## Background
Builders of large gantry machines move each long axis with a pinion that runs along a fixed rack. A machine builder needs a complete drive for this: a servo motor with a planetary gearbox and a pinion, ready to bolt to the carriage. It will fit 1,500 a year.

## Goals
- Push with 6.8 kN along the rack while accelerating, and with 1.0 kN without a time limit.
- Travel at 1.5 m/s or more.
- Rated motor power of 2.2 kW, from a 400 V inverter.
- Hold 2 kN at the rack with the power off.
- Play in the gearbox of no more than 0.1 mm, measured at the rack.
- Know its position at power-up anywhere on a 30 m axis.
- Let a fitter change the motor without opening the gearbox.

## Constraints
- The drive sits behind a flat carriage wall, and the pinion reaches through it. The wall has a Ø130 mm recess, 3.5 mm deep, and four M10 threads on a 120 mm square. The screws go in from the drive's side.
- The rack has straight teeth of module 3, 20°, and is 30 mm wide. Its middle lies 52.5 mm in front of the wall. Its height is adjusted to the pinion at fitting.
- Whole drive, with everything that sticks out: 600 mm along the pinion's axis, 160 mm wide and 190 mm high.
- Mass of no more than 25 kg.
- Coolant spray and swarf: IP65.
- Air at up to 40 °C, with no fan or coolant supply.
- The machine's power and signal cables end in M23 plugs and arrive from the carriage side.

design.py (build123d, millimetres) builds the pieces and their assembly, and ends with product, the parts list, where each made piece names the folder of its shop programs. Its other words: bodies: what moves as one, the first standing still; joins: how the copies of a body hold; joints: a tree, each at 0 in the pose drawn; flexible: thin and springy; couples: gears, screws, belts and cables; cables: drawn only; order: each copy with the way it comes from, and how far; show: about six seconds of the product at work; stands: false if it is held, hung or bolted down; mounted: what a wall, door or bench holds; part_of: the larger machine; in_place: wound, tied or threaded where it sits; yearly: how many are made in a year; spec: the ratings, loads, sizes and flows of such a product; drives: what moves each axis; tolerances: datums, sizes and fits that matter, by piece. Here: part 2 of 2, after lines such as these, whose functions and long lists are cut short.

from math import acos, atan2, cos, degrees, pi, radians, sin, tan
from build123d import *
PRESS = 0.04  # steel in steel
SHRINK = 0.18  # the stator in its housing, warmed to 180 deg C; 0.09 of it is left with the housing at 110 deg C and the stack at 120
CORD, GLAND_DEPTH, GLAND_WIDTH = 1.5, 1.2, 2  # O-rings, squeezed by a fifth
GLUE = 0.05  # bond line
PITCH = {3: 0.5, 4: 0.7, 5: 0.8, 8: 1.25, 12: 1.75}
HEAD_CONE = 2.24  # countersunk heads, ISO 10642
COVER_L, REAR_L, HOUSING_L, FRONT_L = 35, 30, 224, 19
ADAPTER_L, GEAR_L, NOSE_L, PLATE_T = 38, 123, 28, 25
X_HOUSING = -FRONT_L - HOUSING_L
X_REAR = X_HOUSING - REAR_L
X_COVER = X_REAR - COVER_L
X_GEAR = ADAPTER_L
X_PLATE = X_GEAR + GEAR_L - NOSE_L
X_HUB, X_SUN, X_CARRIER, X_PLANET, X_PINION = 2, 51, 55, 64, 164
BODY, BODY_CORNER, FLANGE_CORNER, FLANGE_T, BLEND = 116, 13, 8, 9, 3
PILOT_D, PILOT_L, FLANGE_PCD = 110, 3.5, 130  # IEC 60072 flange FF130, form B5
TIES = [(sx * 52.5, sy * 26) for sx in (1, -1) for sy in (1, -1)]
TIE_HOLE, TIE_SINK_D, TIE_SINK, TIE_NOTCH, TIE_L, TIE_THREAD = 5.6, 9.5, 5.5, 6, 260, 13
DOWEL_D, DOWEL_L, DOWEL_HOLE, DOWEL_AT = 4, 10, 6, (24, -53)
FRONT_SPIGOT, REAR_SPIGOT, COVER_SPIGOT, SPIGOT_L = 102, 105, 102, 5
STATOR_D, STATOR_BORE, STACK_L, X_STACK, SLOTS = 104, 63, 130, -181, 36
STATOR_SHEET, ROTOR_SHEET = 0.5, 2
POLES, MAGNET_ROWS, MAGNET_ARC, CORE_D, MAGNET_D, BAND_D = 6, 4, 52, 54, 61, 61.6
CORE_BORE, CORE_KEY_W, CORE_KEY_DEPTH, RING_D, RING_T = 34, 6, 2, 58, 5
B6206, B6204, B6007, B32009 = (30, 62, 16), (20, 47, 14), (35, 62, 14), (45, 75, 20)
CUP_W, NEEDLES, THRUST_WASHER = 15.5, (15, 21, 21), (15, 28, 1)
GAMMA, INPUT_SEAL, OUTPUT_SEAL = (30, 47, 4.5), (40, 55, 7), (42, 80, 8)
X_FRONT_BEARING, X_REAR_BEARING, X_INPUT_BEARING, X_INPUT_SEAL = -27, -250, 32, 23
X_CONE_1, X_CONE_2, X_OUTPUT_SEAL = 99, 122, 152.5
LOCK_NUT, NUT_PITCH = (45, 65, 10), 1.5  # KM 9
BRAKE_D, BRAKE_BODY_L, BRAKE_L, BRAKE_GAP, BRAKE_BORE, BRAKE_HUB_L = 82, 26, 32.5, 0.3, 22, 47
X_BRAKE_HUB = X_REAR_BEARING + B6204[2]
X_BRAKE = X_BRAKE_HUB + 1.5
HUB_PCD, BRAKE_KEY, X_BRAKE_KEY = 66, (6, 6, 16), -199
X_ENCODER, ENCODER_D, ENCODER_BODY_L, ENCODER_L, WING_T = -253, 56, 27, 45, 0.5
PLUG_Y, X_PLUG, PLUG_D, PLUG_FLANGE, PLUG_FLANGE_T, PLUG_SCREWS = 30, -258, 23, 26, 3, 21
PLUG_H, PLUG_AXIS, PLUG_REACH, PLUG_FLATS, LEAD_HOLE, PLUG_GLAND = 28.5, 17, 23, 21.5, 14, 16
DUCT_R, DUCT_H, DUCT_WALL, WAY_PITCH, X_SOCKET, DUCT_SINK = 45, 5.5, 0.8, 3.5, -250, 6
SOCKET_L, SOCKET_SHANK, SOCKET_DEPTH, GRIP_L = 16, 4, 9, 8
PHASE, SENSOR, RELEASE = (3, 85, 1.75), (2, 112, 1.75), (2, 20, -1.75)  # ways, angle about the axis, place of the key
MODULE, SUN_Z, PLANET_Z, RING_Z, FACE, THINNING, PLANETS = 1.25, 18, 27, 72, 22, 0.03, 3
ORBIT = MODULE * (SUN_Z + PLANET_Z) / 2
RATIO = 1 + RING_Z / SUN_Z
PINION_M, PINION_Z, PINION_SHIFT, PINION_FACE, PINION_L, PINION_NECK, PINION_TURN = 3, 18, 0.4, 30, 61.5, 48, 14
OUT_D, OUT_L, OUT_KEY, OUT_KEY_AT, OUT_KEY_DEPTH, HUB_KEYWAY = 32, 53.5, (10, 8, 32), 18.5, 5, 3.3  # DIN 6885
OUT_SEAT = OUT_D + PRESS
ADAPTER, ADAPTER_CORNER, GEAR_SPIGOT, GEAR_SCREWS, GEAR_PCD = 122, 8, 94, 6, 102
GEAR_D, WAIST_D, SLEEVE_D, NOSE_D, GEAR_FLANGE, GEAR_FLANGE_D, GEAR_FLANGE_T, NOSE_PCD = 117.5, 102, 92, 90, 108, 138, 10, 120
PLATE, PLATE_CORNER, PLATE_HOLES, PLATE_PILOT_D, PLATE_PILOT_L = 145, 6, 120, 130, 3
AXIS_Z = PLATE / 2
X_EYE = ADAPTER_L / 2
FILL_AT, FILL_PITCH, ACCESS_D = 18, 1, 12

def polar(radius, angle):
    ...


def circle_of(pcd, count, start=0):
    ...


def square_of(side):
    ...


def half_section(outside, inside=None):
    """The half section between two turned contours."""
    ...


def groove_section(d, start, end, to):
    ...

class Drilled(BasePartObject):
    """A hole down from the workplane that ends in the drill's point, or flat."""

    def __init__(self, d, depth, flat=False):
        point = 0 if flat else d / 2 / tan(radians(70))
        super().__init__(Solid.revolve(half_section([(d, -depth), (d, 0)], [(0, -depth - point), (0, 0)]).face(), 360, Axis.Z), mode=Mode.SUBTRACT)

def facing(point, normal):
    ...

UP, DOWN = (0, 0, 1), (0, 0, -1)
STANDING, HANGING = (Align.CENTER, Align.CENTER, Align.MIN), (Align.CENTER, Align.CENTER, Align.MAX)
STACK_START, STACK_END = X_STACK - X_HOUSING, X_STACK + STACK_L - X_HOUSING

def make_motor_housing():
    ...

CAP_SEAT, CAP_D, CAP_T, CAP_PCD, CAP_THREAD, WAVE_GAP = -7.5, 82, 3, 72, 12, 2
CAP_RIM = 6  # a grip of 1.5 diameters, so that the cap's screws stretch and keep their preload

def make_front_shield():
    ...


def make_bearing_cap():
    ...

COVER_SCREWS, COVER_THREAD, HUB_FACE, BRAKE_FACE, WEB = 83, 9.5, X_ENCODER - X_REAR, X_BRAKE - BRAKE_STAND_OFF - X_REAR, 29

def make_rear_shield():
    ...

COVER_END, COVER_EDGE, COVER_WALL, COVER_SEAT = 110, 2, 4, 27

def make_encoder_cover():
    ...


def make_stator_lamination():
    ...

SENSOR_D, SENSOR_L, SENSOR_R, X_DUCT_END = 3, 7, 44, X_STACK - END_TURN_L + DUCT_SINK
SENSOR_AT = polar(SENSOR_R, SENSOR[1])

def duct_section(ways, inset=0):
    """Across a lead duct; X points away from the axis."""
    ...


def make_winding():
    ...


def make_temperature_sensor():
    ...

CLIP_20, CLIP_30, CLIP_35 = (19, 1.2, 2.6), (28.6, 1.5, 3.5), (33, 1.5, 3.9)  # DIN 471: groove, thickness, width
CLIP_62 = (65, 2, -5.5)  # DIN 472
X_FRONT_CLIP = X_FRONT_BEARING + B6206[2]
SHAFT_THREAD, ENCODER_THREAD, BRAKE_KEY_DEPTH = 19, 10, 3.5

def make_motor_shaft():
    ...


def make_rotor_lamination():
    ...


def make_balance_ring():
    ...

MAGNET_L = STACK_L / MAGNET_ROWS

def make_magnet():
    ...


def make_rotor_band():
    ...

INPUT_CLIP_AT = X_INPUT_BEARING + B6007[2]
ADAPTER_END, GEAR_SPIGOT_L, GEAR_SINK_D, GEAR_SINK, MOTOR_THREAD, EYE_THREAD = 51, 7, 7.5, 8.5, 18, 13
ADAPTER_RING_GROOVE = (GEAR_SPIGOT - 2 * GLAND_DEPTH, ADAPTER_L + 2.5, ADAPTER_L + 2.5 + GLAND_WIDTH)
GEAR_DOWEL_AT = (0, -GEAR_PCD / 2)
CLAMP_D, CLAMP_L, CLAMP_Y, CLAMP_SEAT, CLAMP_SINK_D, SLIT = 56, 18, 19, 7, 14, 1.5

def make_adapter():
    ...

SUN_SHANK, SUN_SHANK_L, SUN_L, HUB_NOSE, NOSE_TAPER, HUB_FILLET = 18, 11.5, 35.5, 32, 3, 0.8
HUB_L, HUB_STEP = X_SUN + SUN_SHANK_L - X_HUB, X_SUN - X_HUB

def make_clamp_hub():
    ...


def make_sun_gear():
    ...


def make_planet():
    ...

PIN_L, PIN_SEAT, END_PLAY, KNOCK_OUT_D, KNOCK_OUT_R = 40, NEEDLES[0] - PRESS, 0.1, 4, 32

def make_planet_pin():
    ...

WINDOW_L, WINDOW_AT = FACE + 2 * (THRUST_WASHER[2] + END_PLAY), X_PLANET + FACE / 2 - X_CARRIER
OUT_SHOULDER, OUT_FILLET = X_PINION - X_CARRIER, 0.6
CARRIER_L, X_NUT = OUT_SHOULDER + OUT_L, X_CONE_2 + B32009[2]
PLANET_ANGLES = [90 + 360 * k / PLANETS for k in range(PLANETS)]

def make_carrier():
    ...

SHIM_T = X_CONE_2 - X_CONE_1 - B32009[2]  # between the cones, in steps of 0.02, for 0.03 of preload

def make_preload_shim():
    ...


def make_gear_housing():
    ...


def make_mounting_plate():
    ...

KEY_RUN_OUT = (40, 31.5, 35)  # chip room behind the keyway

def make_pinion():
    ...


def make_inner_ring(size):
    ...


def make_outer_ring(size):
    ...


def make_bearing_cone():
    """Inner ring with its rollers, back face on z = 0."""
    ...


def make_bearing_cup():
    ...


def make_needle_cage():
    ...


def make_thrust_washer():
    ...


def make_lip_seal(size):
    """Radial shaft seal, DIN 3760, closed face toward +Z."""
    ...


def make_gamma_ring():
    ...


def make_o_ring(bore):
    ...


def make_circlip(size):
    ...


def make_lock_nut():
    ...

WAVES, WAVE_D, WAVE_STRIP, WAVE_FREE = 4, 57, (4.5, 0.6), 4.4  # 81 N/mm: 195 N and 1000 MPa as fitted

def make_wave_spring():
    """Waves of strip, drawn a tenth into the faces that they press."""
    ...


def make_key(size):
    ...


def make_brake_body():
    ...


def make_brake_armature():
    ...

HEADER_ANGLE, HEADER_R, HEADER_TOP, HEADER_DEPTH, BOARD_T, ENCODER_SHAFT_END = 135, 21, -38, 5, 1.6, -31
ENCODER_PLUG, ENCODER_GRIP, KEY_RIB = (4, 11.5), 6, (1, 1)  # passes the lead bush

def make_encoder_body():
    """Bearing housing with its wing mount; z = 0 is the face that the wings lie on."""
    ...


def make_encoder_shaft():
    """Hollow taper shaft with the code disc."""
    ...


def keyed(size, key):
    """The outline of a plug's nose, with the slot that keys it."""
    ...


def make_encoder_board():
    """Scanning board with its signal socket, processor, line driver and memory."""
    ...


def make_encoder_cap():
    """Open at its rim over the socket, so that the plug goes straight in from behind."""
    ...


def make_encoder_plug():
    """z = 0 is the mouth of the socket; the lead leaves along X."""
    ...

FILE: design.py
def make_lead_duct(ways):
    with BuildPart() as duct:
        with BuildSketch():
            Rectangle(*duct_section(ways))
            Rectangle(*duct_section(ways, DUCT_WALL), mode=Mode.SUBTRACT)
        extrude(amount=X_DUCT_END - X_SOCKET)
    return duct.part


def make_lead_socket(ways, key):
    """Its shank sticks in the duct; the contacts are left out"""
    with BuildPart() as socket:
        Box(*duct_section(ways), SOCKET_L, align=HANGING)
        Box(*duct_section(ways, DUCT_WALL + GLUE), SOCKET_SHANK, align=STANDING)
        extrude(Pos(0, 0, -SOCKET_L) * keyed(duct_section(ways, DUCT_WALL), key), SOCKET_DEPTH, mode=Mode.SUBTRACT)
    return socket.part


def make_lead_plug(ways, key):
    """z = 0 is the mouth of the socket."""
    with BuildPart() as plug:
        extrude(keyed(duct_section(ways, DUCT_WALL), key), SOCKET_DEPTH)
        Box(DUCT_H, duct_section(ways, DUCT_WALL)[1], GRIP_L, align=HANGING)
    return plug.part


NECK_D, NECK_H, PLUG_BORE, INSERT_BACK = 17, 8, 20, 8


def make_connector_flange():
    """Stands on the motor along its Z."""
    with BuildPart() as flange:
        with BuildSketch():
            RectangleRounded(PLUG_FLANGE, PLUG_FLANGE, 2.5)
        extrude(amount=PLUG_FLANGE_T)
        Cylinder(NECK_D / 2, NECK_H, align=STANDING)
        Hole(LEAD_HOLE / 2)
        revolve(groove_section(PLUG_GLAND, 0, GLAND_DEPTH, PLUG_GLAND + 2 * GLAND_WIDTH), Axis.Z, mode=Mode.SUBTRACT)
        with Locations(*square_of(PLUG_SCREWS)):
            Hole(1.6)
    return flange.part


def make_connector_elbow():
    """Turns on the flange's neck; the mouth points along its X."""
    with BuildPart() as elbow:
        revolve(half_section([(PLUG_D, PLUG_FLANGE_T), (PLUG_D, PLUG_H, "C0.8")]), Axis.Z)
        Box(2 * PLUG_D, PLUG_FLATS, PLUG_H, align=STANDING, mode=Mode.INTERSECT)
        with BuildSketch(Plane.YZ):
            with Locations((0, PLUG_AXIS)):
                Circle(PLUG_FLATS / 2 - 0.2)
        extrude(amount=PLUG_D / 2 + 1)
        with Locations(facing((0, 0, PLUG_FLANGE_T), DOWN)):
            Drilled(NECK_D, NECK_H - PLUG_FLANGE_T, flat=True)
            Drilled(LEAD_HOLE + 2, PLUG_H - PLUG_FLANGE_T - 2.5, flat=True)
        with Locations(facing((PLUG_REACH, 0, PLUG_AXIS), (1, 0, 0))):
            Drilled(17, PLUG_REACH - 3, flat=True)
    return elbow.part


def make_connector_thread(length):
    """The M23 x 1 barrel; z is counted from the elbow's upright axis."""
    start = PLUG_D / 2 + 1
    with BuildPart() as barrel:
        revolve(half_section([(PLUG_D, start, "C0.5"), (PLUG_D, start + 5.5), (PLUG_D - 1, start + 6), (PLUG_D - 1, length, "C0.3")], [(PLUG_BORE, start), (PLUG_BORE, length)]), Axis.Z)
    return barrel.part


def make_power_insert():
    with BuildPart() as insert:
        revolve(half_section([(17, INSERT_BACK), (17, PLUG_D / 2 + 1), (PLUG_BORE, PLUG_D / 2 + 1), (PLUG_BORE, PLUG_REACH - 3), (PLUG_D - 1, PLUG_REACH - 3), (PLUG_D - 1, PLUG_REACH, "R0.6")],
                             [(0, INSERT_BACK), (0, 14), (18, 14), (18, PLUG_REACH)]), Axis.Z)
    return insert.part


def make_signal_insert():
    with BuildPart() as insert:
        revolve(half_section([(17, INSERT_BACK), (17, PLUG_D / 2 + 1), (PLUG_BORE, PLUG_D / 2 + 1), (PLUG_BORE, 14)]), Axis.Z)
    return insert.part


POWER_PINS = [(0, 0), *circle_of(11.5, 5)]
SIGNAL_PINS = [*circle_of(14, 11, 90), *circle_of(7, 5, 90), (0, 0)]


def make_contact(d):
    with BuildPart() as contact:
        revolve(half_section([(d, 0), (d, 7.5, f"R{0.4 * d}")]), Axis.Z)
    return contact.part


LUG_L, LUG_T, LUG_TURN, LOCK_T, BUSH_L = 9, 0.8, 10, 0.5, 13


def make_earth_lug():
    with BuildPart() as lug:
        with BuildSketch():
            Circle(4)
            Rectangle(LUG_L, 4, align=(Align.MIN, Align.CENTER))
            Circle(2.15, mode=Mode.SUBTRACT)
        extrude(amount=-LUG_T)
        with Locations((LUG_L - 2, 0, 0)):
            Box(4, 4, 3.6, align=HANGING)
    return lug.part


def make_lock_washer():
    """DIN 6798 A4, pressed flat."""
    with BuildPart() as washer:
        with BuildSketch():
            Circle(4)
            Circle(2.15, mode=Mode.SUBTRACT)
            with PolarLocations(4, 11):
                Rectangle(2, 0.4, mode=Mode.SUBTRACT)
        extrude(amount=-LOCK_T)
    return washer.part


def make_lead_bush():
    with BuildPart() as bush:
        revolve(groove_section(LEAD_HOLE - 1, -BUSH_L, 0, LEAD_HOLE - GLUE), Axis.Z)
    return bush.part


def make_lifting_eye():
    """DIN 580 M8; the collar bears on z = 0."""
    with BuildPart() as eye:
        revolve(half_section([(8, -EYE_THREAD, "C0.6"), (8, 0), (21, 0), (21, 4, "R1.5"), (13, 9)]), Axis.Z)
        with Locations((0, 0, 19.5)):
            Torus(14, 4.3, rotation=(90, 0, 0))
        fillet(eye.edges().filter_by(GeomType.BSPLINE), BLEND)
    return eye.part


def make_access_plug():
    with BuildPart() as plug:
        revolve(half_section([(ACCESS_D + 0.7, -7, "C0.6"), (ACCESS_D + 0.7, 0), (ACCESS_D + 3, 0), (ACCESS_D + 3, 1, "R0.6")], [(ACCESS_D - 3, -7), (ACCESS_D - 3, -1), (0, -1), (0, 1)]), Axis.Z)
    return plug.part


def make_cap_screw(d, length):
    """ISO 4762."""
    head, socket = {4: (7, 3), 5: (8.5, 4), 8: (13, 6)}[d]
    with BuildPart() as screw:
        revolve(half_section([(d, -length, f"C{0.1 * d}"), (d, 0), (head, 0), (head, d, f"C{0.1 * d}")]), Axis.Z)
        with BuildSketch(Plane.XY.offset(d)):
            RegularPolygon(socket / 2, 6, major_radius=False)
        extrude(amount=-0.55 * d, mode=Mode.SUBTRACT)
    return screw.part


def make_button_screw(length):
    """ISO 7380 M3."""
    with BuildPart() as screw:
        revolve(half_section([(3, -length, "C0.3"), (3, 0), (5.7, 0), (5.7, 0.4), (4.6, 1.2), (2.8, 1.65)]), Axis.Z)
        with BuildSketch(Plane.XY.offset(1.65)):
            RegularPolygon(1, 6, major_radius=False)
        extrude(amount=-1.1, mode=Mode.SUBTRACT)
    return screw.part


def make_end_screw():
    """ISO 10642 M12 x 30."""
    with BuildPart() as screw:
        revolve(half_section([(12, -30, "C1.2"), (12, 6 - 6 * HEAD_CONE), (12 * HEAD_CONE, 0)]), Axis.Z)
        with BuildSketch():
            RegularPolygon(4, 6, major_radius=False)
        extrude(amount=-4.5, mode=Mode.SUBTRACT)
    return screw.part


def make_fill_plug():
    """DIN 906 M8 x 1."""
    with BuildPart() as plug:
        revolve(half_section([(8, -8, "C1"), (8, 0, "C0.5")]), Axis.Z)
        with BuildSketch():
            RegularPolygon(2, 6, major_radius=False)
        extrude(amount=-3, mode=Mode.SUBTRACT)
    return plug.part


WASHER = (8.4, 16, 1.6)  # ISO 7089 M8
WING_WASHER = (3.2, 7, 0.6)  # DIN 6796 M3, pressed flat; it springs where the thin wing gives its screw no stretch


def make_washer(size):
    bore, outside, thickness = size
    with BuildPart() as washer:
        revolve(groove_section(bore, 0, thickness, outside), Axis.Z)
    return washer.part


def make_dowel():
    with BuildPart() as dowel:
        revolve(half_section([(DOWEL_D, 0, "C0.4"), (DOWEL_D, DOWEL_L, "C0.4")]), Axis.Z)
    return dowel.part


FILM = 0.2


def make_warning_label():
    with BuildPart() as label:
        with BuildSketch():
            RegularPolygon(14, 3)
            fillet(vertices(), 0.8)
        extrude(amount=FILM)
    return label.part


def make_oblong_label():
    with BuildPart() as label:
        with BuildSketch():
            RectangleRounded(51, 18.5, 0.8)
        extrude(amount=FILM)
    return label.part


# ======================================================================== Assembly
DRIVE = Plane(origin=(0, 0, AXIS_Z), x_dir=(0, 1, 0), z_dir=(1, 0, 0)).location
FLIP = Rot(0, 180, 0)
OUT_TURN = (PINION_TURN - 90) % (360 / PINION_Z)  # where the output stands; the sun has then turned by just one tooth
STATOR_SHEETS, ROTOR_SHEETS = round(STACK_L / STATOR_SHEET), round(STACK_L / ROTOR_SHEET)


def at(x, place=(0, 0), turn=0):
    """A place on the drive's axis, or beside it."""
    return DRIVE * Pos(*place, x) * Rot(0, 0, turn)


def on_top(x, y, height=BODY / 2):
    return Pos(x, y, AXIS_Z + height)


def in_mouth(y, depth=0, place=(0, 0)):
    return at(X_PLUG + depth, (y + place[0], BODY / 2 + PLUG_AXIS + place[1]))


def in_duct(x, lead_set):
    return at(x, polar(DUCT_R, lead_set[1]), lead_set[1])


def planet_at(x, angle, turn=0):
    return at(x, polar(ORBIT, angle + OUT_TURN), turn)


def planet_turn(angle):
    """Rolled in the ring from the top, where a tooth stands in a gap."""
    return (angle + OUT_TURN - 90) * (1 - RING_Z / PLANET_Z)


if __name__ == "__main__":
    stator_lamination, rotor_lamination, magnet, balance_ring = make_stator_lamination(), make_rotor_lamination(), make_magnet(), make_balance_ring()
    planet, planet_pin, needle_cage, thrust_washer = make_planet(), make_planet_pin(), make_needle_cage(), make_thrust_washer()
    cone, cup, dowel, flange, elbow = make_bearing_cone(), make_bearing_cup(), make_dowel(), make_connector_flange(), make_connector_elbow()
    ring_102, ring_16, warning_label = make_o_ring(FRONT_SPIGOT), make_o_ring(PLUG_GLAND), make_warning_label()
    power_pin, signal_pin, m3x8 = make_contact(2), make_contact(1), make_button_screw(8)
    tie_screw, m4x16, m4x40 = make_cap_screw(5, TIE_L), make_cap_screw(4, 16), make_cap_screw(4, 40)
    m5x25, m8x25 = make_cap_screw(5, 25), make_cap_screw(8, 25)
    ring_110, washer, wing_washer, lead_bush = make_o_ring(PILOT_D), make_washer(WASHER), make_washer(WING_WASHER), make_lead_bush()
    sides = (PLUG_Y, -PLUG_Y)
    assembly = Compound(children=[
        at(X_HOUSING) * make_motor_housing(),  # Motor housing-1
        at(0) * make_front_shield(),  # Front shield-1
        at(CAP_SEAT) * make_bearing_cap(),  # Bearing cap-1
        at(X_REAR) * make_rear_shield(),  # Rear shield-1
        at(X_COVER) * make_encoder_cover(),  # Encoder cover-1
        *[at(X_STACK + k * STATOR_SHEET) * stator_lamination for k in range(STATOR_SHEETS)],  # Stator lamination
        at(X_STACK) * make_winding(),  # Winding-1
        at(X_DUCT_END, SENSOR_AT) * make_temperature_sensor(),  # Temperature sensor-1
        in_duct(X_SOCKET, PHASE) * make_lead_duct(PHASE[0]),  # Phase duct-1
        in_duct(X_SOCKET, SENSOR) * make_lead_duct(SENSOR[0]),  # Sensor duct-1
        in_duct(X_SOCKET, PHASE) * make_lead_socket(PHASE[0], PHASE[2]),  # Phase socket-1
        in_duct(X_SOCKET, SENSOR) * make_lead_socket(SENSOR[0], SENSOR[2]),  # Sensor socket-1
        in_duct(X_SOCKET, RELEASE) * make_lead_socket(RELEASE[0], RELEASE[2]),  # Brake socket-1
        in_duct(X_SOCKET - SOCKET_L, PHASE) * make_lead_plug(PHASE[0], PHASE[2]),  # Phase plug-1
        in_duct(X_SOCKET - SOCKET_L, SENSOR) * make_lead_plug(SENSOR[0], SENSOR[2]),  # Sensor plug-1
        in_duct(X_SOCKET - SOCKET_L, RELEASE) * make_lead_plug(RELEASE[0], RELEASE[2]),  # Brake plug-1
        at(0) * make_motor_shaft(),  # Motor shaft-1
        *[at(X_STACK + k * ROTOR_SHEET) * rotor_lamination for k in range(ROTOR_SHEETS)],  # Rotor lamination
        *[at(x) * balance_ring for x in (X_STACK + STACK_L, X_STACK - RING_T)],  # Balance ring
        *[at(X_STACK + row * MAGNET_L, turn=360 * pole / POLES) * magnet for row in range(MAGNET_ROWS) for pole in range(POLES)],  # Magnet
        at(X_STACK) * make_rotor_band(),  # Rotor band-1
        at(X_FRONT_BEARING) * make_inner_ring(B6206),  # Front bearing inner-1
        at(X_FRONT_BEARING) * make_outer_ring(B6206),  # Front bearing outer-1
        at(X_FRONT_CLIP) * make_circlip(CLIP_30),  # Circlip 30-1
        at(X_FRONT_CLIP) * make_wave_spring(),  # Wave spring-1
        at(CAP_SEAT + CAP_T) * make_gamma_ring(),  # Gamma ring-1
        at(X_REAR_BEARING) * make_inner_ring(B6204),  # Rear bearing inner-1
        at(X_REAR_BEARING) * make_outer_ring(B6204),  # Rear bearing outer-1
        at(X_REAR_BEARING - CLIP_20[1]) * make_circlip(CLIP_20),  # Circlip 20-1
        at(X_BRAKE) * make_brake_body(),  # Brake body-1
        at(X_BRAKE_HUB) * make_brake_armature(),  # Brake armature-1
        at(X_BRAKE_KEY, (0, BRAKE_BORE / 2 - BRAKE_KEY_DEPTH)) * make_key(BRAKE_KEY),  # Brake key-1
        at(X_ENCODER) * make_encoder_body(),  # Encoder body-1
        at(X_ENCODER) * make_encoder_shaft(),  # Encoder shaft-1
        at(X_ENCODER) * make_encoder_board(),  # Encoder board-1
        at(X_ENCODER) * make_encoder_cap(),  # Encoder cap-1
        at(X_ENCODER + HEADER_TOP, polar(HEADER_R, HEADER_ANGLE), HEADER_ANGLE) * make_encoder_plug(),  # Encoder plug-1
        at(X_ENCODER + ENCODER_SHAFT_END) * FLIP * make_cap_screw(5, 50),  # Encoder screw-1
        *[at(X_ENCODER - WING_T - WING_WASHER[2], p) * FLIP * m3x8 for p in circle_of(HUB_PCD, 2)],  # Wing screw
        *[at(X_ENCODER - WING_T - WING_WASHER[2], p) * wing_washer for p in circle_of(HUB_PCD, 2)],  # Wing lock washer
        *[at(X_ENCODER, p) * FLIP * m5x25 for p in circle_of(HUB_PCD, 4, 45)],  # Brake screw
        at(X_ENCODER, (0, HUB_PCD / 2), LUG_TURN) * make_earth_lug(),  # Earth lug-1
        at(X_ENCODER - LUG_T, (0, HUB_PCD / 2)) * make_lock_washer(),  # Lock washer-1
        at(X_ENCODER - LUG_T - LOCK_T, (0, HUB_PCD / 2)) * FLIP * make_cap_screw(4, 8),  # Earth screw-1
        *[at(X_REAR + TIE_SINK, p) * FLIP * tie_screw for p in TIES],  # Tie screw
        *[at(CAP_SEAT + CAP_RIM, p) * m4x16 for p in circle_of(CAP_PCD, 4, 45)],  # Cap screw
        *[at(X_COVER + COVER_SEAT, p) * FLIP * m4x16 for p in square_of(COVER_SCREWS)],  # Cover screw
        *[at(x - DOWEL_L / 2, p) * dowel for x, p in ((X_HOUSING, DOWEL_AT), (-FRONT_L, DOWEL_AT), (X_GEAR, GEAR_DOWEL_AT))],  # Dowel
        *[at(x) * ring_102 for x in (-FRONT_L - GLAND_DEPTH / 2, X_REAR + GLAND_DEPTH / 2)],  # O-ring 102
        at(X_HOUSING + GLAND_DEPTH / 2) * make_o_ring(REAR_SPIGOT),  # O-ring 105-1
        *[at(x) * ring_110 for x in (GLAND_DEPTH / 2, ADAPTER_L - GLAND_DEPTH / 2)],  # O-ring 110
        at(ADAPTER_RING_GROOVE[1] + GLAND_WIDTH / 2) * make_o_ring(GEAR_SPIGOT - GLAND_DEPTH - CORD),  # O-ring 91-1
        *[on_top(X_PLUG, y, BODY / 2 + GLAND_DEPTH / 2) * ring_16 for y in sides],  # O-ring 16
        *[on_top(X_PLUG, y) * lead_bush for y in sides],  # Lead bush
        *[on_top(X_PLUG, y) * flange for y in sides],  # Connector flange
        *[on_top(X_PLUG + a, y + b, BODY / 2 + PLUG_FLANGE_T) * m3x8 for y in sides for a, b in square_of(PLUG_SCREWS)],  # Connector screw
        *[on_top(X_PLUG, y) * elbow for y in sides],  # Connector elbow
        in_mouth(PLUG_Y) * make_connector_thread(PLUG_REACH - 3),  # Power barrel-1
        in_mouth(PLUG_Y) * make_power_insert(),  # Power insert-1
        *[in_mouth(PLUG_Y, 14, p) * power_pin for p in POWER_PINS],  # Power pin
        in_mouth(-PLUG_Y) * make_connector_thread(PLUG_REACH),  # Signal barrel-1
        in_mouth(-PLUG_Y) * make_signal_insert(),  # Signal insert-1
        *[in_mouth(-PLUG_Y, 14, p) * signal_pin for p in SIGNAL_PINS],  # Signal pin
        *[at(-FLANGE_T - WASHER[2], p) * FLIP * m8x25 for p in circle_of(FLANGE_PCD, 4, 45)],  # Motor screw
        *[at(-FLANGE_T - WASHER[2], p) * washer for p in circle_of(FLANGE_PCD, 4, 45)],  # Motor washer
        at(0) * make_adapter(),  # Adapter-1
        on_top(X_EYE, 0, ADAPTER / 2) * Rot(0, 0, 90) * make_lifting_eye(),  # Lifting eye-1
        at(X_HUB + CLAMP_L / 2, (ADAPTER / 2, CLAMP_Y)) * Rot(0, 90, 0) * make_access_plug(),  # Access plug-1
        *[at(GEAR_SINK, p) * FLIP * m4x40 for p in circle_of(GEAR_PCD, GEAR_SCREWS)],  # Adapter screw
        at(X_INPUT_SEAL + INPUT_SEAL[2]) * FLIP * make_lip_seal(INPUT_SEAL),  # Input seal-1
        at(X_INPUT_BEARING) * make_inner_ring(B6007),  # Input bearing inner-1
        at(X_INPUT_BEARING) * make_outer_ring(B6007),  # Input bearing outer-1
        at(INPUT_CLIP_AT) * make_circlip(CLIP_62),  # Circlip 62-1
        at(INPUT_CLIP_AT) * make_circlip(CLIP_35),  # Circlip 35-1
        at(X_HUB) * make_clamp_hub(),  # Clamp hub-1
        at(X_HUB + CLAMP_L / 2, (CLAMP_SEAT, CLAMP_Y)) * Rot(0, 90, 0) * m8x25,  # Clamp screw-1
        at(X_SUN) * make_sun_gear(),  # Sun gear-1
        at(X_GEAR) * make_gear_housing(),  # Gear housing-1
        at(X_GEAR + FILL_AT, (0, 0.5 - GEAR_D / 2)) * Rot(90, 0, 0) * make_fill_plug(),  # Fill plug-1
        at(X_CARRIER, turn=OUT_TURN) * make_carrier(),  # Carrier-1
        *[planet_at(X_PLANET, a, planet_turn(a)) * planet for a in PLANET_ANGLES],  # Planet
        *[planet_at(X_CARRIER, a) * planet_pin for a in PLANET_ANGLES],  # Planet pin
        *[planet_at(X_PLANET + (FACE - NEEDLES[2]) / 2, a) * needle_cage for a in PLANET_ANGLES],  # Needle cage
        *[planet_at(x, a) * thrust_washer for a in PLANET_ANGLES for x in (X_PLANET - THRUST_WASHER[2] - END_PLAY, X_PLANET + FACE + END_PLAY)],  # Thrust washer
        *[place * cone for place in (at(X_CONE_1), at(X_CONE_2 + B32009[2]) * FLIP)],  # Output bearing cone
        *[place * cup for place in (at(X_CONE_1), at(X_CONE_2 + B32009[2]) * FLIP)],  # Output bearing cup
        at(X_CONE_2 - SHIM_T) * make_preload_shim(),  # Preload shim-1
        at(X_NUT) * make_lock_nut(),  # Lock nut-1
        at(X_OUTPUT_SEAL) * make_lip_seal(OUTPUT_SEAL),  # Output seal-1
        at(X_PLATE) * make_mounting_plate(),  # Mounting plate-1
        *[at(X_PLATE - GEAR_FLANGE_T, p) * FLIP * m8x25 for p in circle_of(NOSE_PCD, 4, 45)],  # Plate screw
        at(X_PINION + OUT_KEY_AT, polar(OUT_D / 2 - OUT_KEY_DEPTH, 90 + OUT_TURN), OUT_TURN) * make_key(OUT_KEY),  # Pinion key-1
        at(X_PINION, turn=OUT_TURN) * make_pinion(),  # Pinion-1
        at(X_PINION + PINION_L) * make_end_screw(),  # End screw-1
        on_top(-205, -3) * Rot(0, 0, -90) * warning_label,  # Warning label-1
        Pos(-205, -BODY / 2, AXIS_Z) * Rot(90, 0, 0) * Rot(0, 0, -90) * warning_label,  # Warning label-2
        on_top(-115, -11.5) * make_oblong_label(),  # Oblong label-1
    ])


def copies(name, count):
    return [f"{name}-{k}" for k in range(1, count + 1)]


def put(*names, way, travel=40):
    return {"put": list(names), "from": way, "travel": travel}


def planet_steps(k):
    """Washers and planet slide in through the window; the pin follows from behind."""
    outward = [0, *polar(1, PLANET_ANGLES[k - 1] + OUT_TURN)]
    return [{"group": f"planet {k}", "steps": [{"put": [f"Planet-{k}"]}, put(f"Needle cage-{k}", way=FRONT, travel=25)]},
            put(f"Thrust washer-{2 * k - 1}", f"Thrust washer-{2 * k}", way=outward), put(f"@planet {k}", way=outward), put(f"Planet pin-{k}", way=BACK, travel=45)]


def corner_screws(names):
    """Each is brought in from the side, in line with its hole, and turned with a short L-key: the body bars a straight driver."""
    return [{"put": [name], "path": [[-26, 0, 0], [0, *outward]]} for name, outward in zip(names, circle_of(80, 4, 45))]


def lead(d, colour, *points):
    """A fixed lead through (x, y, height above the axis, direction)."""
    return {"d": d, "finish": f"{colour} plastic", "through": [["frame", [x, y, AXIS_Z + z], way] for x, y, z, way in points]}


def contacts(lead_set):
    """Where the ways of a socket lie across the axis."""
    ways, angle, _ = lead_set
    return [tuple(Vector(DUCT_R, WAY_PITCH * (k - (ways - 1) / 2)).rotate(Axis.Z, angle))[:2] for k in range(ways)]


def pigtail(y, row, level, height, contact):
    """From the back of a receptacle's insert down its lead hole, and in a slack loop beside the encoder to its plug."""
    reach, mouth = INSERT_BACK - row, BODY / 2 + PLUG_AXIS + level
    across = Vector(*contact) - Vector(y, height)
    return [(X_PLUG + INSERT_BACK, y, mouth, BACK), (X_PLUG + row, y, mouth - reach, BELOW), (X_PLUG + row, y, height + LEAD_BEND, BELOW), (X_PLUG + row - LEAD_BEND, y, height, BACK),
            (X_LOOP, y, height, BACK), (X_LOOP - across.length / 2, y + across.X / 2, height + across.Y / 2, [0, *tuple(across.normalized())[:2]]),
            (X_LOOP, *contact, FRONT), (X_SOCKET - SOCKET_L - GRIP_L, *contact, FRONT)]


def bands(size, d, *stations, places=((0, 0),)):
    """A band on each round seat of that diameter, at those stations along the piece's Z."""
    return [{"at": [*place, z], "d": d, "size": size} for place in places for z in stations]


def thread(male, d, start, end):
    return {"male": male, "d": d, "pitch": PITCH[d], "from": start, "to": end}


FRONT, BACK, ABOVE, BELOW, FAR, NEAR = [1, 0, 0], [-1, 0, 0], [0, 0, 1], [0, 0, -1], [0, 1, 0], [0, -1, 0]
GREY, BLUE_GREY = "#55575b paint", "#5d6670 paint"
BRAKE = "permanent magnet holding brake 15 Nm, 24 V DC 18 W, 82 x 32.5"
ENCODER = "absolute multiturn encoder EQN 1325, 2048 periods, 4096 turns, 5 V, taper shaft and wing mount"
RECEPTACLE = "M23 angled rotatable receptacle"
LEAD_SETS = {"Phase": "3 ways, 600 V 14 A", "Sensor": "2 ways, key A", "Brake": "2 ways, key B"}
STATOR, ROTOR, MAGNETS = copies("Stator lamination", STATOR_SHEETS), copies("Rotor lamination", ROTOR_SHEETS), copies("Magnet", POLES * MAGNET_ROWS)
POWER_PARTS = ["Connector elbow-1", "Power barrel-1", "Power insert-1", *copies("Power pin", len(POWER_PINS))]
SIGNAL_PARTS = ["Connector elbow-2", "Signal barrel-1", "Signal insert-1", *copies("Signal pin", len(SIGNAL_PINS))]

ON_AXIS = {"type": "hinge", "at": [0, 0, AXIS_Z], "axis": FRONT}
MOTOR_RATED, MOTOR_PEAK, MOTOR_RPM, EFFICIENCY = 7, 38, 3000, 0.97
RATED, PEAK = round(MOTOR_RATED * RATIO * EFFICIENCY), round(MOTOR_PEAK * RATIO * EFFICIENCY)
PINION_R, X_TEETH = PINION_M * PINION_Z / 2, X_PINION + PINION_L - PINION_FACE / 2
LEAD_BEND, X_LOOP, X_ENCODER_LEAD = 8, -278, X_ENCODER + HEADER_TOP - ENCODER_GRIP / 2
EARTH_END, INWARD = (polar(LUG_L, LUG_TURN)[0], HUB_PCD / 2 + polar(LUG_L, LUG_TURN)[1]), [0, *polar(-1, HEADER_ANGLE)]

product = {
    "name": "Geared servo drive with rack pinion",
    "yearly": 1500,
    "pieces": {
        "Motor housing": {"folder": "motor_housing", "material": "aluminium 6063-T6", "finish": GREY},
        "Front shield": {"folder": "front_shield", "material": "aluminium A356", "finish": GREY},
        "Rear shield": {"folder": "rear_shield", "material": "aluminium A356", "finish": GREY},
        "Encoder cover": {"folder": "encoder_cover", "material": "aluminium A356", "finish": GREY},
        "Bearing cap": {"folder": "bearing_cap", "material": "steel C45", "finish": "blackened steel"},
        "Stator lamination": {"folder": "stator_lamination", "material": "electrical steel M400-50A", "finish": "steel"},
        "Rotor lamination": {"folder": "rotor_lamination", "material": "steel DC01", "finish": "steel"},  # its flux is steady, so plain sheet serves
        "Motor shaft": {"folder": "motor_shaft", "material": "alloy steel 42CrMo4", "finish": "steel"},
        "Balance ring": {"folder": "balance_ring", "material": "stainless steel 303", "finish": "stainless steel"},
        "Adapter": {"folder": "adapter", "material": "aluminium A356", "finish": GREY},
        "Clamp hub": {"folder": "clamp_hub", "material": "alloy steel 42CrMo4", "finish": "steel"},
        "Sun gear": {"folder": "sun_gear", "material": "case-hardening steel 16MnCr5", "finish": "steel"},
        "Planet": {"folder": "planet", "material": "case-hardening steel 16MnCr5", "finish": "steel"},
        "Planet pin": {"folder": "planet_pin", "material": "bearing steel 100Cr6", "finish": "steel"},
        "Carrier": {"folder": "carrier", "material": "alloy steel 42CrMo4", "finish": "steel"},
        "Preload shim": {"folder": "preload_shim", "material": "steel C45", "finish": "steel"},
        "Gear housing": {"folder": "gear_housing", "material": "alloy steel 42CrMo4", "finish": BLUE_GREY},
        "Mounting plate": {"folder": "mounting_plate", "material": "aluminium 6082-T6", "finish": "aluminium"},
        "Pinion": {"folder": "pinion", "material": "case-hardening steel 16MnCr5", "finish": "steel"},
        "Winding": {"bought": "motor stator winding of enamelled copper wire with slot liners and glass-taped end turns, 3 phases, 6 poles, 400 V 6.1 A, class F", "material": "copper", "finish": "copper", "grams": 1350},
        "Temperature sensor": {"bought": "temperature sensor KTY84-130 in its sleeve", "finish": "black plastic"},
        "Magnet": {"bought": "motor rotor magnet segment NdFeB N38UH, 61 x 54 x 32.4", "finish": "chrome", "grams": 22},
        "Rotor band": {"bought": "glass-fibre banding tape with epoxy, 0.3 thick", "material": "glass fibre", "finish": "#b9b27a plastic", "grams": 14},
        **{piece: {"bought": name, "material": "bearing steel 100Cr6", "finish": "steel", "grams": grams} for name, parts in (
            ("ball bearing 6206-2Z 30 x 62 x 16", {"Front bearing inner": 90, "Front bearing outer": 110}),
            ("ball bearing 6204-2Z 20 x 47 x 14", {"Rear bearing inner": 46, "Rear bearing outer": 60}),
            ("ball bearing 6007-2Z 35 x 62 x 14", {"Input bearing inner": 70, "Input bearing outer": 85}),
            ("tapered roller bearing 32009 X 45 x 75 x 20", {"Output bearing cone": 225, "Output bearing cup": 110}),
            ("needle roller bearing cage K 15 x 21 x 21", {"Needle cage": 17})) for piece, grams in parts.items()},
        "Thrust washer": {"bought": "hardened thrust washer AS 1528, 15 x 28 x 1", "material": "bearing steel 100Cr6", "grams": 3},
        "Wave spring": {"bought": f"wave spring washer for a 62 bore, {WAVES} waves, strip {WAVE_STRIP[0]} x {WAVE_STRIP[1]}, free height {WAVE_FREE}, 195 N at {WAVE_GAP}",
                        "material": "spring steel", "flexible": True, "grams": 4},
        **{f"Circlip {d}": {"bought": f"circlip DIN 471 {d} x {size[1]}", "material": "spring steel", "finish": "blackened steel", "flexible": True}
           for d, size in ((20, CLIP_20), (30, CLIP_30), (35, CLIP_35))},
        "Circlip 62": {"bought": "circlip DIN 472 62 x 2", "material": "spring steel", "finish": "blackened steel", "flexible": True},
        "Lock nut": {"bought": "slotted lock nut DIN 981 KM 9, M45 x 1.5", "material": "steel C45", "finish": "steel", "grams": 120,
                     "threads": [{"male": False, "d": LOCK_NUT[0], "pitch": NUT_PITCH, "from": [0, 0, 0], "to": [0, 0, LOCK_NUT[2]]}]},
        "Gamma ring": {"bought": "gamma seal RB 30 x 47 x 4.5", "material": "rubber FKM", "finish": "black rubber", "grams": 9},
        "Input seal": {"bought": "radial shaft seal DIN 3760 40 x 55 x 7", "material": "rubber FKM", "finish": "#5a3a28 rubber", "grams": 12},
        "Output seal": {"bought": "radial shaft seal DIN 3760 42 x 80 x 8", "material": "rubber FKM", "finish": "#5a3a28 rubber", "grams": 38},
        **{f"O-ring {d}": {"bought": f"ORING {d}x{CORD}", "material": "rubber FKM", "finish": "black rubber"} for d in (16, 91, 102, 105, 110)},
        "Brake body": {"bought": BRAKE, "finish": "zinc steel", "grams": 780,
                       "threads": [thread(False, 5, [*p, 0], [*p, 9]) for p in circle_of(HUB_PCD, 4, 45)]},
        "Brake armature": {"bought": BRAKE, "finish": "blackened steel", "grams": 310},
        "Brake key": {"bought": "parallel key DIN 6885 A 6 x 6 x 16", "material": "steel C45"},
        "Pinion key": {"bought": "parallel key DIN 6885 A 10 x 8 x 32", "material": "steel C45"},
        "Encoder body": {"bought": ENCODER, "finish": "aluminium", "grams": 170},
        "Encoder shaft": {"bought": ENCODER, "finish": "stainless steel", "grams": 40},
        "Encoder board": {"bought": ENCODER, "finish": "#1f7a45 plastic", "grams": 15},
        "Encoder cap": {"bought": ENCODER, "finish": "aluminium", "grams": 20},
        "Connector flange": {"bought": f"flange of an {RECEPTACLE}", "material": "zinc", "finish": GREY, "grams": 12},
        "Connector elbow": {"bought": RECEPTACLE, "material": "zinc", "finish": GREY, "grams": 38},
        "Power barrel": {"bought": RECEPTACLE, "material": "zinc", "finish": "nickel", "grams": 6},
        "Signal barrel": {"bought": RECEPTACLE, "material": "zinc", "finish": "nickel", "grams": 7},
        "Power insert": {"bought": RECEPTACLE, "material": "PA6-GF30 V0", "finish": "#2f8fd8 plastic", "grams": 4},
        "Signal insert": {"bought": RECEPTACLE, "material": "PA6-GF30 V0", "finish": "#1f6f78 plastic", "grams": 3},
        "Power pin": {"bought": RECEPTACLE, "material": "brass C360", "finish": "brass"},
        "Signal pin": {"bought": RECEPTACLE, "material": "brass C360", "finish": "brass"},
        **{f"{name} {half}": {"bought": f"keyed crimp {half} with latch, {WAY_PITCH} pitch, {rating}, 150 deg C", "material": "PPS-GF40", "finish": "#e6e0cf plastic", "grams": 2}
           for name, rating in LEAD_SETS.items() for half in ("socket", "plug")},
        "Encoder plug": {"bought": "keyed crimp plug, 15 ways in two rows, 1.25 pitch", "material": "PPS-GF40", "finish": "#e6e0cf plastic", "grams": 1},
        **{f"{name} duct": {"bought": f"insulating tube of glass cloth and resin, class F, {duct_section(ways)[1]:g} x {DUCT_H} x {DUCT_WALL}, cut to {X_DUCT_END - X_SOCKET}",
                            "material": "glass fibre", "finish": "#b9b27a plastic", "grams": 2} for name, (ways, *_) in (("Phase", PHASE), ("Sensor", SENSOR))},
        "Earth lug": {"bought": "ring terminal M4 for 1.5 mm2", "material": "copper", "grams": 1},
        "Lock washer": {"bought": "serrated lock washer DIN 6798 A4", "material": "spring steel"},
        "Lead bush": {"bought": "insulating tube of glass cloth and resin, 14 x 13, cut to 13", "material": "glass fibre", "finish": "#b9b27a plastic", "grams": 1},
        "Lifting eye": {"bought": "eye bolt DIN 580 M8", "material": "steel C45", "finish": GREY, "grams": 60, "threads": [thread(True, 8, [0, 0, 0], [0, 0, -EYE_THREAD])]},
        "Access plug": {"bought": "push-in sealing plug for a 12 mm hole", "material": "rubber NBR", "finish": "black rubber"},
        "Fill plug": {"bought": "taper plug DIN 906 M8 x 1, coated with thread sealant", "material": "free-cutting steel 11SMnPb30", "finish": "zinc steel",
                      "threads": [{**thread(True, 8, [0, 0, 0], [0, 0, -8]), "pitch": FILL_PITCH}]},
        "Dowel": {"bought": "ISO2338 4x10"},
        # Screws that bear on aluminium are tightened to 14 kN (M8), 4 kN (M5), 3.5 kN (M4) and 3 kN (ties):
        # 160 MPa under a head at most, and 205 under a hot tie screw, where the castings bear 220.
        # Motor, clamp and plate screws come from one bin, M8 x 25 of class 12.9; the end screw is 10.9, and the small ones are 8.8.
        # The lock nut and all but the earth screw go in with medium thread locker.
        "Tie screw": {"bought": f"motor tie screw M5 x {TIE_L}, socket head, 8.8", "material": "bolt steel 23MnB4", "finish": "blackened steel",
                      "threads": [thread(True, 5, [0, 0, 22 - TIE_L], [0, 0, -TIE_L])]},
        "Cap screw": {"bought": "ISO4762 M4x16"},
        "Cover screw": {"bought": "ISO4762 M4x16"},
        "Brake screw": {"bought": "ISO4762 M5x25"},
        "Encoder screw": {"bought": "ISO4762 M5x50"},
        "Earth screw": {"bought": "ISO4762 M4x8"},
        "Wing screw": {"bought": "ISO7380 M3x8"},
        "Wing lock washer": {"bought": "conical spring lock washer DIN 6796 M3, 3.2 x 7 x 0.6", "material": "spring steel", "finish": "blackened steel"},
        "Connector screw": {"bought": "ISO7380 M3x8", "finish": GREY},
        "Motor screw": {"bought": "ISO4762 M8x25", "finish": GREY},
        "Motor washer": {"bought": "ISO7089 M8", "finish": GREY},
        # Four washers ISO 7089 M10 for the screws to the wall come loose with the drive, and are left out here
        "Adapter screw": {"bought": "ISO4762 M4x40"},
        "Clamp screw": {"bought": "ISO4762 M8x25"},  # tightened to 28 kN, for a grip of about 125 Nm
        "Plate screw": {"bought": "ISO4762 M8x25", "finish": "blackened steel"},  # tightened to 20 kN; 15 mm of thread in the aluminium plate holds twice that
        "End screw": {"bought": "ISO10642 M12x30"},
        # The print of the labels is left off
        "Warning label": {"bought": "adhesive film label, triangle 25", "material": "PET", "finish": "#e0a800 plastic"},
        "Oblong label": {"bought": "adhesive film label 51 x 18.5", "material": "PET", "finish": "#d2cb45 plastic"},
    },
    # The seats of the press and shrink fits lie about their drawn sizes, so that each keeps its grip at its limits, and hot.
    "tolerances": {
        "Sun gear": {"features": bands("js6", SUN_SHANK + PRESS, SUN_SHANK_L / 2)},
        "Clamp hub": {"features": bands("JS6", SUN_SHANK, HUB_L - SUN_SHANK_L / 2)},
        "Pinion": {"features": bands("JS6", OUT_D, KEY_RUN_OUT[1] / 2, (KEY_RUN_OUT[2] + OUT_L) / 2)},
        "Carrier": {"features": bands("js6", OUT_SEAT, OUT_SHOULDER + OUT_L / 2)
                    + bands("JS8", PIN_SEAT, (WINDOW_AT - WINDOW_L / 2) / 2, (WINDOW_AT + WINDOW_L / 2 + PIN_L) / 2, places=[polar(ORBIT, a) for a in PLANET_ANGLES])},
        "Motor shaft": {"features": bands("js6", CORE_BORE + PRESS, X_STACK + STACK_L / 2)},
        "Balance ring": {"features": bands("JS6", CORE_BORE, RING_T / 2)},
        "Rotor lamination": {"features": bands("H7", CORE_BORE, ROTOR_SHEET / 2)},
        "Stator lamination": {"features": bands([-0.05, 0.05], STATOR_D + SHRINK, STATOR_SHEET / 2)},
        "Motor housing": {"features": bands("JS7", STATOR_D, STACK_START + STACK_L / 2)},
    },
    "bodies": {
        "frame": ["Mounting plate-1", "Gear housing-1", "Adapter-1", "Motor housing-1"],
        "output": ["Carrier-1", "Pinion-1", "Pinion key-1", "End screw-1", "Preload shim-1", "Lock nut-1", *copies("Output bearing cone", 2),
                   *copies("Planet pin", PLANETS), *copies("Needle cage", PLANETS), *copies("Thrust washer", 2 * PLANETS)],  # the cages roll on their pins
        "rotor": ["Motor shaft-1", *ROTOR, *MAGNETS, "Rotor band-1", *copies("Balance ring", 2), "Front bearing inner-1", "Rear bearing inner-1", "Input bearing inner-1",
                  "Circlip 20-1", "Circlip 30-1", "Circlip 35-1", "Gamma ring-1", "Brake armature-1", "Brake key-1", "Encoder shaft-1", "Encoder screw-1",
                  "Clamp hub-1", "Clamp screw-1", "Sun gear-1"],
        **{f"planet {k}": [f"Planet-{k}"] for k in range(1, PLANETS + 1)},
    },
    "joins": [
        # Both cores are packs, glued sheet to sheet on a mandrel and cured under pressure.
        *[[sheet, following, "glue"] for pack in (STATOR, ROTOR) for sheet, following in zip(pack, pack[1:])],
        # Shrunk in against the shoulder; hot, the fit still carries over 1000 Nm.
        *[[sheet, "Motor housing-1", "press"] for sheet in STATOR],
        *[[sheet, "Motor shaft-1", "press"] for sheet in ROTOR],
        # Each magnet is glued to all sheets under it, the band to all magnets, and the winding into all sheets; one of each is named
        *[[magnet, ROTOR[int((k // POLES + 0.5) * ROTOR_SHEETS / MAGNET_ROWS)], "glue"] for k, magnet in enumerate(MAGNETS)],
        ["Rotor band-1", "Magnet-1", "glue"], ["Winding-1", STATOR[0], "glue"], ["Temperature sensor-1", "Winding-1", "glue"],
        *[[f"{name} duct-1", other, "glue"] for name in ("Phase", "Sensor") for other in ("Winding-1", f"{name} socket-1")], ["Brake socket-1", "Brake body-1", "glue"],
        *[[f"{name} plug-1", f"{name} socket-1", "press"] for name in LEAD_SETS], ["Encoder plug-1", "Encoder board-1", "press"],  # their latches are left out
        *[[part, "Motor shaft-1", "press"] for part in (*copies("Balance ring", 2), "Front bearing inner-1", "Rear bearing inner-1", "Gamma ring-1")],
        # A transition fit H7/k5: the key carries the torque, and shoulder and circlip the thrust
        ["Brake armature-1", "Motor shaft-1", "press"],
        ["Clamp hub-1", "Motor shaft-1", "clamp"], ["Sun gear-1", "Clamp hub-1", "press"], ["Pinion-1", "Carrier-1", "press"],
        ["Input bearing inner-1", "Clamp hub-1", "press"], ["Input seal-1", "Adapter-1", "press"], ["Access plug-1", "Adapter-1", "press"],
        # Snug spigots and dowels only locate; the screws hold these joints
        ["Front shield-1", "Motor housing-1", "press"], ["Rear shield-1", "Motor housing-1", "press"], ["Adapter-1", "Gear housing-1", "press"],
        ["Dowel-1", "Motor housing-1", "press"], ["Dowel-2", "Motor housing-1", "press"], ["Dowel-3", "Adapter-1", "press"],
        *[[bush, "Rear shield-1", "glue"] for bush in copies("Lead bush", 2)],
        *[[part, "Carrier-1", "press"] for part in (*copies("Planet pin", PLANETS), *copies("Output bearing cone", 2))],
        *[[part, "Gear housing-1", "press"] for part in (*copies("Output bearing cup", 2), "Output seal-1")],
        *[[f"Connector elbow-{k}", f"Connector flange-{k}", "press"] for k in (1, 2)],  # latched on, sealed, and stiff to turn
        *[[label, "Motor housing-1", "glue"] for label in ("Warning label-1", "Warning label-2", "Oblong label-1")],
    ],
    "joints": [
        {"name": "output", "on": "frame", "moves": "output", **ON_AXIS},
        {"name": "rotor", "on": "frame", "moves": "rotor", **ON_AXIS},
        *[{"name": f"planet {k}", "type": "hinge", "on": "output", "moves": f"planet {k}", "at": list(planet_at(X_PLANET + FACE / 2, a).position), "axis": FRONT}
          for k, a in enumerate(PLANET_ANGLES, 1)],
    ],
    "couples": [
        *[{"follows": f"planet {k}", "drive": "output", "ratio": -RING_Z / PLANET_Z, "between": [f"Planet-{k}", "Gear housing-1"]} for k in range(1, PLANETS + 1)],
        {"follows": "rotor", "drive": "output", "ratio": RATIO, "between": ["Sun gear-1", "Planet-1"]},
    ],
    "drives": [{"joint": "output", "by": ["Winding-1", "Magnet-1"], "rated": RATED, "peak": PEAK, "speed": MOTOR_RPM * 6 / RATIO, "brake": True}],
    # Supplies, all from the cabinet, which holds the fuses, the inverter with its current limit, and the stop circuit:
    #   power, 600 V link, 3 x 400 V, 6.1 A at stall, 26 A peak: inverter output, power pins 1, 2, 6, three leads of 1.5 mm2, the phase plug, and on through its duct to the winding
    #   protective earth: power pin 3, 1.5 mm2, to its own screw in the rear shield
    #   brake, 24 V DC, 0.75 A: the inverter's brake output, power pins 4, 5, two leads of 0.5 mm2, the brake plug; it closes when the stop circuit opens
    #   encoder, 5 V DC, 0.3 A: the inverter's EnDat input, 15 signal pins, a sleeved bundle, the plug on the encoder's board
    #   winding temperature, 2 mA: the inverter's KTY input, signal pins 8, 9, two leads of 0.14 mm2, the sensor plug, and on through its duct
    # Each receptacle comes with its leads and plugs, which drop through the lead bush one by one; the single cores of the bundle are left out
    "cables": [
        *[lead(2.4, colour, *points) for colour, y, contact in zip(("brown", "black", "grey"), (PLUG_Y + 1, PLUG_Y - 1.5, PLUG_Y - 4), contacts(PHASE))
          for points in (pigtail(y, -1.5, 0, 30, contact), [(X_SOCKET + SOCKET_SHANK, *contact, FRONT), (X_DUCT_END, *contact, FRONT)])],
        lead(2.4, "green", (X_PLUG + INSERT_BACK, PLUG_Y, BODY / 2 + PLUG_AXIS + 3.5, BACK), (X_PLUG - 4.5, PLUG_Y, 66, BELOW), (X_PLUG - 4.5, PLUG_Y, 44.5, BELOW),
             (X_PLUG - 3, PLUG_Y - 8, 36.5, [0.3, -1, 0]), (X_ENCODER - 2, *EARTH_END, [0, *polar(1, 180 + LUG_TURN)])),
        *[lead(1.5, colour, *pigtail(y, 1, -4, 26, contact)) for colour, y, contact in zip(("red", "blue"), (PLUG_Y + 4.7, PLUG_Y + 3.1), contacts(RELEASE))],
        lead(3.5, "black", (X_PLUG + INSERT_BACK, -PLUG_Y, BODY / 2 + PLUG_AXIS + 2.5, BACK), (X_PLUG - 3.5, -PLUG_Y, 66, BELOW), (X_PLUG - 3.5, -PLUG_Y, PLUG_Y + 12, BELOW),
             (X_PLUG - 15.5, -PLUG_Y, PLUG_Y, BACK), *[(X_ENCODER_LEAD, *polar(HEADER_R + out, HEADER_ANGLE), INWARD) for out in (7, 2.5)]),
        *[lead(1, colour, *points) for colour, side, contact in zip(("white", "yellow"), (1, -1), contacts(SENSOR))
          for points in (pigtail(4 - PLUG_Y + 0.6 * side, 2, -4, 31, contact),
                         [(X_SOCKET + SOCKET_SHANK, *contact, FRONT), (X_DUCT_END, *polar(SENSOR_R, SENSOR[1] - 0.8 * side), FRONT)])],
    ],
    "order": [
        # The stator is stacked to length, within half a sheet, and nothing bounds its rear end. The ducts are laced in before the winding is varnished.
        {"group": "stator", "steps": [
            {"put": [STATOR[0]]}, *[put(sheet, way=FRONT, travel=2) for sheet in STATOR[1:]],
            {"put": ["Winding-1"], "in_place": "wound"}, put("Temperature sensor-1", way=BACK, travel=15),
            put("Phase duct-1", "Sensor duct-1", way=BACK, travel=15), put("Phase socket-1", "Sensor socket-1", way=BACK, travel=10)]},
        # The core is stacked to its length or up to a sheet more, and the rear ring is pressed home on it wherever it ends.
        {"group": "core", "steps": [{"put": [ROTOR[0]]}, *[put(sheet, way=FRONT, travel=3) for sheet in ROTOR[1:]]]},
        # Once banded, the rotor is balanced to G 2.5 by further drilling in both rings.
        {"group": "rotor", "steps": [
            {"put": ["Motor shaft-1"]}, put("Balance ring-1", way=BACK, travel=215), put("@core", way=BACK, travel=210), put("Balance ring-2", way=BACK, travel=80),
            *[put(magnet, way=[0, *polar(1, 360 * k / POLES)], travel=10) for k, magnet in enumerate(MAGNETS)],
            {"put": ["Rotor band-1"], "in_place": "wound"}, put("Brake key-1", way=ABOVE, travel=15),
            put("Front bearing inner-1", "Front bearing outer-1", way=FRONT, travel=85), put("Circlip 30-1", way=FRONT, travel=65),
            put("Brake armature-1", "Brake body-1", way=BACK, travel=70), put("Brake socket-1", way=BACK, travel=10), put("Rear bearing inner-1", "Rear bearing outer-1", way=BACK, travel=25),
            put("Circlip 20-1", way=BACK, travel=10), put("Rear shield-1", way=BACK), put(*copies("Brake screw", 4), way=BACK, travel=50),
            put("O-ring 105-1", way=FRONT, travel=300)]},
        *[{"group": f"wing screw {k}", "steps": [{"put": [f"Wing screw-{k}"]}, put(f"Wing lock washer-{k}", way=FRONT, travel=15)]} for k in (1, 2)],
        {"group": "motor", "steps": [
            {"put": ["Motor housing-1"]}, put("@stator", way=BACK, travel=220), put("Dowel-1", way=BACK, travel=15), put("Dowel-2", way=FRONT, travel=15),
            put("O-ring 102-1", way=FRONT), put("Front shield-1", way=FRONT),
            # A guide rod on the shaft's centre thread runs in a bush in the front shield's pilot recess, and holds the magnets off the stator.
            put("@rotor", way=BACK, travel=330), put(*copies("Tie screw", 4), way=BACK, travel=270), put("Wave spring-1", way=FRONT, travel=65),
            put("Bearing cap-1", way=FRONT, travel=65), put(*copies("Cap screw", 4), way=FRONT, travel=25), put("Gamma ring-1", way=FRONT, travel=60),
            put(*copies("Lead bush", 2), way=ABOVE, travel=20),
            put(*copies("O-ring 16", 2), way=ABOVE, travel=10), put(*copies("Connector flange", 2), way=ABOVE, travel=10), put(*copies("Connector screw", 8), way=ABOVE, travel=20),
            put(*POWER_PARTS, way=ABOVE, travel=15), put(*SIGNAL_PARTS, way=ABOVE, travel=15),
            put("Earth lug-1", way=BACK), put("Lock washer-1", way=BACK), put("Earth screw-1", way=BACK),
            put("Encoder body-1", "Encoder shaft-1", "Encoder board-1", "Encoder cap-1", way=BACK), put("Encoder screw-1", way=BACK, travel=70),
            *[put(f"@wing screw {k}", way=BACK, travel=60) for k in (1, 2)],
            put(*[f"{name} plug-1" for name in (*LEAD_SETS, "Encoder")], way=BACK),
            put("O-ring 102-2", way=BACK), put("Encoder cover-1", way=BACK), put(*copies("Cover screw", 4), way=BACK, travel=50),
            put("Warning label-1", "Oblong label-1", way=ABOVE, travel=10), put("Warning label-2", way=NEAR, travel=10)]},
        {"group": "carrier", "steps": [
            {"put": ["Carrier-1"]}, *[step for k in range(1, PLANETS + 1) for step in planet_steps(k)],
            put("Output bearing cone-1", "Output bearing cup-1", way=FRONT, travel=125)]},
        # Hub, sun and screw are balanced as one to G 2.5, by skimming the flat, so the hub may be clamped at any angle.
        {"group": "hub", "steps": [{"put": ["Clamp hub-1"]}, put("Sun gear-1", way=FRONT, travel=20), put("Clamp screw-1", way=FAR)]},
        {"group": "input", "steps": [
            {"put": ["Adapter-1"]}, put("Dowel-3", way=FRONT, travel=20), put("Input bearing inner-1", "Input bearing outer-1", way=FRONT, travel=25),
            put("Circlip 62-1", way=FRONT, travel=10), put("Input seal-1", way=BACK), put("@hub", way=BACK, travel=95),
            put("Circlip 35-1", way=FRONT, travel=45), put("O-ring 110-2", way=FRONT, travel=50), put("O-ring 91-1", way=FRONT, travel=50)]},
        *[{"group": f"motor screw {k}", "steps": [{"put": [f"Motor screw-{k}"]}, put(f"Motor washer-{k}", way=FRONT, travel=30)]} for k in range(1, 5)],
        # The nut draws the second cone up against the shim. Both cups are pressed into the housing before the cones come
        {"put": ["Gear housing-1"]}, put("@carrier", way=BACK, travel=190),
        put("Preload shim-1", way=FRONT, travel=105), put("Output bearing cone-2", "Output bearing cup-2", way=FRONT, travel=100), put("Lock nut-1", way=FRONT, travel=80),
        put("Output seal-1", way=FRONT, travel=75),
        # The pinion is warmed to 160 deg C and pushed to its shoulder while the housing is open behind: an anvil backs the carrier, and the bearings take no force.
        put("Pinion key-1", way=[0, *polar(1, 90 + OUT_TURN)], travel=10), put("Pinion-1", way=FRONT, travel=65), put("End screw-1", way=FRONT),
        put("@input", way=BACK, travel=55), put(*copies("Adapter screw", GEAR_SCREWS), way=BACK, travel=55),
        # Grease goes in before the plug. The clamp screw is tightened through the access hole once the motor is bolted on.
        put("Fill plug-1", way=BELOW, travel=15), put("O-ring 110-1", way=BACK, travel=10), put("@motor", way=BACK, travel=60),
        *corner_screws([f"@motor screw {k}" for k in range(1, 5)]), put("Access plug-1", way=FAR, travel=15), put("Lifting eye-1", way=ABOVE, travel=20),
        put("Mounting plate-1", way=FRONT, travel=100), *corner_screws(copies("Plate screw", 4)),
    ],
    "show": [{"move": {"output": 360}, "seconds": 2.5}, {"move": {"output": -180}, "seconds": 2.5}, {"move": {"output": 0}, "seconds": 1}],
    "spec": {"grams": 25000, "size": [None, PLATE, None], "volts": 400, "watts": 2200, "ip": 65, "mates": [["Mounting plate-1", f"holes {PLATE_HOLES}"]],
             "loads": [{"joint": "output", "newton_metres": PEAK},
                       {"on": "Pinion-1", "newtons": round(1000 * PEAK / PINION_R, -2), "way": FAR, "at": [X_TEETH, 0, AXIS_Z - PINION_R]}]},
    "stands": False, "mounted": ["Mounting plate-1"], "part_of": "rack-and-pinion axis of a gantry",
}
